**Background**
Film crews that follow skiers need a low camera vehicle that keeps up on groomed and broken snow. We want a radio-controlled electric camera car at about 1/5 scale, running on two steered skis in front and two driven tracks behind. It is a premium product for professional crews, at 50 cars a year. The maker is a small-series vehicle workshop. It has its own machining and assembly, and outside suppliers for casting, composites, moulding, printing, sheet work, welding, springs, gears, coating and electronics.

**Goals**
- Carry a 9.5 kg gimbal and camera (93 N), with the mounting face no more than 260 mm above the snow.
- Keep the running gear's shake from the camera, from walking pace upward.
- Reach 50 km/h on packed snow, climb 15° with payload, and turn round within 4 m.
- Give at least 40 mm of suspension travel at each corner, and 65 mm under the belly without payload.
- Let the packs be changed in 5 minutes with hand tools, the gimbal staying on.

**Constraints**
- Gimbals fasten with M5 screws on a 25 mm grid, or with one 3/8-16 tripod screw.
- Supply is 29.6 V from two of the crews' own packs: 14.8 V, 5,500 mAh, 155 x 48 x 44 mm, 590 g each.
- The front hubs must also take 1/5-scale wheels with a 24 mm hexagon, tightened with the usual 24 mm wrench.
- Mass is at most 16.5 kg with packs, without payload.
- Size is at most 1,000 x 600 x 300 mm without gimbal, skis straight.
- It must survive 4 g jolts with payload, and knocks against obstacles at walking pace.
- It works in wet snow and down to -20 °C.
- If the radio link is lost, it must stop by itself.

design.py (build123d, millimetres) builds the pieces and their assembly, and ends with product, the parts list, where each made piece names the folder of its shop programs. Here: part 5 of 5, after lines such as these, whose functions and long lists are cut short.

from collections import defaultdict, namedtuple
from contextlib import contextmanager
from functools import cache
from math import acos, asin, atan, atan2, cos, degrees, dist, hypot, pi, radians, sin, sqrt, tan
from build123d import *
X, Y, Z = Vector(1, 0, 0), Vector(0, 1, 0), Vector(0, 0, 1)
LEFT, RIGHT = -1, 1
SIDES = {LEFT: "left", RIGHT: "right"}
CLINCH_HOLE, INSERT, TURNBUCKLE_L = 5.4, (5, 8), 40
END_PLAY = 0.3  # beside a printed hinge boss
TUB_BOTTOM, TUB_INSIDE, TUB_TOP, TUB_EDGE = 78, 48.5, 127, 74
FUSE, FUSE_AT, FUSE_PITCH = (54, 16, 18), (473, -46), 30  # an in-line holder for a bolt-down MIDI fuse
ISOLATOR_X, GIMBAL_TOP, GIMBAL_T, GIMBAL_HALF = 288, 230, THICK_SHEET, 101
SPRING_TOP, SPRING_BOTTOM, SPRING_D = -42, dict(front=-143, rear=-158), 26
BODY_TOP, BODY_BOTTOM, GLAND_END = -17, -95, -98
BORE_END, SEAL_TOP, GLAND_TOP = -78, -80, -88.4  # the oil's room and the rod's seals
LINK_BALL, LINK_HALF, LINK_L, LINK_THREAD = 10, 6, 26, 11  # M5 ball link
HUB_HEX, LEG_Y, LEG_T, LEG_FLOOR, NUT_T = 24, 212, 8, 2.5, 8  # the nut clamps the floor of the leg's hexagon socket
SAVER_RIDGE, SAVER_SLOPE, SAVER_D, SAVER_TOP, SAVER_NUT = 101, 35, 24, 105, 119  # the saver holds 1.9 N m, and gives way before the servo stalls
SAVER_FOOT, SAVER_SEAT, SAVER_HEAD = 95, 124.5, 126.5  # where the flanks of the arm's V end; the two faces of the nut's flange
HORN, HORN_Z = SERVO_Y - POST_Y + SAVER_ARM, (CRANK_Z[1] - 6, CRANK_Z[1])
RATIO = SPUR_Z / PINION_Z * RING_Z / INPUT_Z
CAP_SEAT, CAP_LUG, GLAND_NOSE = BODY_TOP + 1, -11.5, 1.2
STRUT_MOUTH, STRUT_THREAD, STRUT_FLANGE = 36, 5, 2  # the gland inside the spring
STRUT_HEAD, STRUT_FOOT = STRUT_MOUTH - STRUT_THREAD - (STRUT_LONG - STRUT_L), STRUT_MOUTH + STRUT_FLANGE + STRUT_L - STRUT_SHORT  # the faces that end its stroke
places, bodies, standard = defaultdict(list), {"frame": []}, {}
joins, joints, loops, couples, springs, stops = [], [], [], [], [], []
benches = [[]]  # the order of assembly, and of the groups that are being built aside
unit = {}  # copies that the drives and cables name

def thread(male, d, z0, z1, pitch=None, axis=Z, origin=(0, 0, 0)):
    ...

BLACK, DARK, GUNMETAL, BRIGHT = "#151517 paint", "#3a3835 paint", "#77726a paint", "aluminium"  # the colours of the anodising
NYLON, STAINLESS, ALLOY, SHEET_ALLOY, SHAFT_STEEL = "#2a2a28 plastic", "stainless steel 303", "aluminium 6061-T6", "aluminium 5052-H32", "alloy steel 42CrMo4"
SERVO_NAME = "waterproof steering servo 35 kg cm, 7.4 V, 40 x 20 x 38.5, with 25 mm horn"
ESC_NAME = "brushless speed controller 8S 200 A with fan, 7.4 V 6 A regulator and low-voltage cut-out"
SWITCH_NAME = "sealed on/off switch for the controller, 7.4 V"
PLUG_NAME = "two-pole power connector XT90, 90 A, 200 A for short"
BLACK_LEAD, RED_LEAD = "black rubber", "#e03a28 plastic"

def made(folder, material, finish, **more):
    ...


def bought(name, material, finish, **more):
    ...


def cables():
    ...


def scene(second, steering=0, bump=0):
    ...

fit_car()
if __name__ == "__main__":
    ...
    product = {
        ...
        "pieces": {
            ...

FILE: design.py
            "Long hinge pin": made("long_hinge_pin", STAINLESS, STAINLESS),
            "Drive shaft": made("drive_shaft", SHAFT_STEEL, "nickel"),
            "Barrel": made("barrel", SHAFT_STEEL, "blackened steel"),
            "Drive cup": made("drive_cup", SHAFT_STEEL, "blackened steel"),
            "Stub axle": made("stub_axle", SHAFT_STEEL, "blackened steel"),
            "Left hub carrier": made("left_hub_carrier", "PA12", NYLON),
            "Bearing spacer": made("bearing_spacer", ALLOY, BRIGHT),
            "Outer hinge pin": made("outer_hinge_pin", STAINLESS, STAINLESS),
            "Damper body": made("damper_body", ALLOY, GUNMETAL, threads=[thread(True, 20, BODY_TOP, -51.3, 1), thread(False, 12, BODY_BOTTOM, GLAND_TOP, 1)]),
            "Gland": made("gland", ALLOY, GUNMETAL, threads=[thread(True, 12, GLAND_TOP - GLAND_NOSE, BODY_BOTTOM + 1.6, 1)]),
            "Damper rod": made("damper_rod", STAINLESS, STAINLESS),
            "Washer M4": {"bought": "ISO7089 M4"},
            "Piston": made("piston", "acetal (POM)", "white plastic"),
            "Collar": made("collar", ALLOY, DARK, threads=[thread(False, 20, SPRING_TOP, SPRING_TOP + 7, 1)]),
            "Bladder": bought("damper bladder 16 mm", "rubber NBR", "black plastic"),
            "Damper cap": made("damper_cap", ALLOY, DARK, threads=[thread(False, 20, -27, CAP_SEAT - 2, 1)]),
            "Rear spring": made("rear_spring", "spring steel", "black paint"),
            "Rear bump stop": made("rear_bump_stop", "rubber NBR", "#55554f plastic"),
            "Rear spring seat": made("rear_spring_seat", ALLOY, BLACK),
            "Ball link eye": bought("ball link M5, 4 mm bore", "PA6-GF30", NYLON, threads=[thread(False, 5, LINK_L, LINK_L - LINK_THREAD - 2, axis=X)]),
            "Ball link ball": bought("ball link M5, 4 mm bore", "steel", "nickel"),
            "Eye bush": made("eye_bush", STAINLESS, STAINLESS),
            "Right rear lower arm": made("right_rear_lower_arm", "PA12", NYLON),
            "Right hub carrier": made("right_hub_carrier", "PA12", NYLON),
            "Rear anti-roll bar": made("rear_anti_roll_bar", "stainless spring steel 301", STAINLESS),
            "Bar clamp": made("bar_clamp", "PA12", NYLON),
            "Hoop": made("hoop", "PA12", NYLON),
            "Steering post": made("steering_post", STAINLESS, STAINLESS),
            "Saver tube": made("saver_tube", ALLOY, BRIGHT, threads=[thread(True, 10, TUB_TOP - END_PLAY, SAVER_NUT - 2.3, 1)]),
            "Right crank": made("right_crank", "PA12", NYLON),
            "Saver arm": made("saver_arm", "PA12", NYLON),
            "Saver spring": made("saver_spring", "spring steel", "blackened steel"),
            "Saver nut": made("saver_nut", ALLOY, BRIGHT, threads=[thread(False, 10, SAVER_NUT, SAVER_HEAD, 1)]),
            "Cross link": made("cross_link", SHEET_ALLOY, BLACK),
            "Left crank": made("left_crank", "PA12", NYLON),
            "Pivot bush": made("pivot_bush", "phosphor bronze", "bronze"),
            "Radio box": made("radio_box", "PA12", NYLON),
            "Grommet": bought("grommet for an 8 mm hole in a 2.5 mm wall, 2.5 mm bore", "rubber NBR", "black plastic"),
            "Servo case": bought(SERVO_NAME, "ABS", "black plastic", grams=60),
            "Servo output": bought(SERVO_NAME, "aluminium", "#7a2a24 paint", grams=7, threads=[thread(False, 4, *HORN_Z, origin=(0, -HORN, 0))]),
            "Drag rod": made("drag_rod", STAINLESS, STAINLESS),
            "Jam nut M5": {"bought": "ISO4035 M5"},
            "Receiver": bought("waterproof 2.4 GHz receiver with fail-safe, 7.4 V", "ABS", "black plastic", grams=16),
            "Radio lid": made("radio_lid", "PA12", NYLON),
            "Round plug": made("round_plug", "silicone", "#e4e0cc plastic"),
            "Long plug": made("long_plug", "silicone", "#e4e0cc plastic"),
            "Tie rod": made("tie_rod", STAINLESS, STAINLESS),
            "Front bulkhead": made("front_bulkhead", "PA12", NYLON),
            "Top plate": made("top_plate", SHEET_ALLOY, BLACK),
            "Front tower": made("front_tower", "PA12", NYLON),
            "Pack pad": made("pack_pad", "foam", "black plastic"),
            "End pad": made("end_pad", "foam", "black plastic"),
            "Pack": bought("lithium polymer battery 4S 14.8 V 5500 mAh 40C, hard case, with cell monitor and thermistor", "ABS", "black plastic", grams=590),
            "Fuse": bought("MIDI fuse 100 A 58 V in a covered holder", "PA6-GF30", "black plastic", grams=35, threads=[thread(False, 4, 0, 7, origin=(s * FUSE_PITCH / 2, 0, 0)) for s in SIDES]),
            "Tray": made("tray", ALLOY, BLACK),
            "Controller": bought(ESC_NAME, "ABS", "black plastic", grams=230),
            "Heat sink": bought(ESC_NAME, "aluminium", BRIGHT, grams=45),
            "Fan": bought(ESC_NAME, "ABS", "black plastic", grams=20),
            "Capacitor": bought(ESC_NAME, "aluminium", BRIGHT, grams=5),
            "Switch": bought(SWITCH_NAME, "ABS", "black plastic", grams=12),
            "Switch button": bought(SWITCH_NAME, "silicone", "#6fa8bc plastic", grams=1),
            "Power socket": bought(PLUG_NAME, "PA6", RED_LEAD, grams=8),
            "Power plug": bought(PLUG_NAME, "PA6", RED_LEAD, grams=8),
            "Wing": made("wing", SHEET_ALLOY, BLACK),
            "Lower rope block": made("lower_rope_block", ALLOY, BLACK),
            "Deck spacer": made("deck_spacer", ALLOY, BLACK),
            "Deck": made("deck", SHEET_ALLOY, BLACK),
            "Pack block": made("pack_block", "foam", "black plastic"),
            "Guard": made("guard", SHEET_ALLOY, BLACK),
            "Rope ring": bought("wire rope 7 x 19, 3/16 in, stainless, cut to 565 mm", "stainless steel 316", "#c9c2b2 paint", grams=54),
            "Rope clamp": made("rope_clamp", ALLOY, BLACK),
            "Upper rope block": made("upper_rope_block", ALLOY, BLACK),
            "Gimbal plate": made("gimbal_plate", ALLOY, "#38383c paint"),
            "Front spring": made("front_spring", "spring steel", "black paint"),
            "Front bump stop": made("front_bump_stop", "rubber NBR", "#55554f plastic"),
            "Front spring seat": made("front_spring_seat", ALLOY, BLACK),
            "Left front upper arm": made("left_front_upper_arm", "PA12", NYLON),
            "Left front lower arm": made("left_front_lower_arm", "PA12", NYLON),
            "Right front upper arm": made("right_front_upper_arm", "PA12", NYLON),
            "Right front lower arm": made("right_front_lower_arm", "PA12", NYLON),
            "Front anti-roll bar": made("front_anti_roll_bar", "stainless spring steel 301", STAINLESS),
            "Front bumper": made("front_bumper", "PA12", NYLON),
            "Left knuckle": made("left_knuckle", "PA12", NYLON),
            "Front hub": made("front_hub", ALLOY, DARK, threads=[thread(True, 18, LEG_Y + NUT_T, LEG_Y, 1)]),
            "Ski leg": made("ski_leg", ALLOY, BRIGHT),
            "Ski": made("ski", "PA12", "black paint"),
            "Shoe": made("shoe", "PA12", NYLON),
            "Hub nut": made("hub_nut", ALLOY, DARK, threads=[thread(False, 18, 0, NUT_T, 1)]),
            "Leg stay": made("leg_stay", ALLOY, BRIGHT),
            "Axle sleeve": made("axle_sleeve", ALLOY, BRIGHT),
            "Strut pin": made("strut_pin", SHAFT_STEEL, "blackened steel"),
            "Strut body": made("strut_body", ALLOY, BRIGHT, threads=[thread(False, 8, STRUT_MOUTH, STRUT_MOUTH - STRUT_THREAD - 1, 1)]),
            "Strut rod": made("strut_rod", STAINLESS, STAINLESS, threads=[thread(True, 4, STRUT_FOOT + 7, STRUT_FOOT - 1)]),
            "Strut gland": made("strut_gland", "phosphor bronze", "bronze", threads=[thread(True, 8, STRUT_MOUTH - STRUT_THREAD, STRUT_MOUTH - 1.6, 1)]),
            "Strut spring": made("strut_spring", "spring steel", "black paint"),
            "Strut end": made("strut_end", ALLOY, BRIGHT, threads=[thread(False, 4, STRUT_FOOT, STRUT_FOOT + 8)]),
            "Strut stud": made("strut_stud", SHAFT_STEEL, "blackened steel"),
            "Right track frame": made("right_track_frame", ALLOY, BRIGHT),
            "Bearing cap": made("bearing_cap", SHEET_ALLOY, GUNMETAL),
            "Sprocket": made("sprocket", ALLOY, BRIGHT),
            "Wheel axle": made("wheel_axle", STAINLESS, STAINLESS),
            "Frame post": made("frame_post", ALLOY, BRIGHT),
            "Tension sleeve": made("tension_sleeve", ALLOY, BRIGHT),
            "Idler arm": made("idler_arm", ALLOY, BRIGHT),
            "Turnbuckle": bought("turnbuckle M5 x 40", "steel", "nickel", threads=[thread(True, 5, s * TURNBUCKLE_L / 2, s * 4) for s in SIDES]),
            "Left track frame": made("left_track_frame", ALLOY, BRIGHT),
            "Wheel": made("wheel", "PA6-GF30", "black plastic"),
            "Right band": made("right_band", "rubber NR", "#232321 plastic"),
            "Left band": made("left_band", "rubber NR", "#232321 plastic"),
            "Edge plate": made("edge_plate", "stainless steel 304", STAINLESS),
            "Track link": made("track_link", "stainless steel 304", STAINLESS),
            "Track pin": made("track_pin", "stainless steel 304", "blackened steel", set=True),
            "Axle washer": bought("ISO 7093 wide washer M6", "steel", "zinc steel"),
            "Right knuckle": made("right_knuckle", "PA12", NYLON),
            **standard,
        },
        "bodies": bodies,
        "joins": joins,
        "joints": joints,
        "stops": stops,
        "loops": loops,
        "couples": couples,
        "springs": springs,
        "drives": [{"joint": "drive", "by": unit["motor"], "rated": round(0.9 * RATIO, 1), "peak": round(2.0 * RATIO, 1), "speed": round(960 * 29.6 * 6 / RATIO)},
                   {"joint": "steering", "by": unit["servo"], "rated": 1.7, "peak": 3.4, "speed": 350}],
        "tools": [{"on": "Gimbal plate-1", "at": [ISOLATOR_X, 0, GIMBAL_TOP], "payload_kg": 9.5}],
        "carries": [{"on": ["Gimbal plate-1"], "newtons": 93}],
        "cables": cables(),
        "order": benches[0],
        "show": [scene(1, steering=1), scene(2), scene(3, steering=-1), scene(4, bump=LEFT), scene(5, bump=RIGHT), scene(6)],
        "spec": {"grams": 13700, "volts": 29.6},
    }
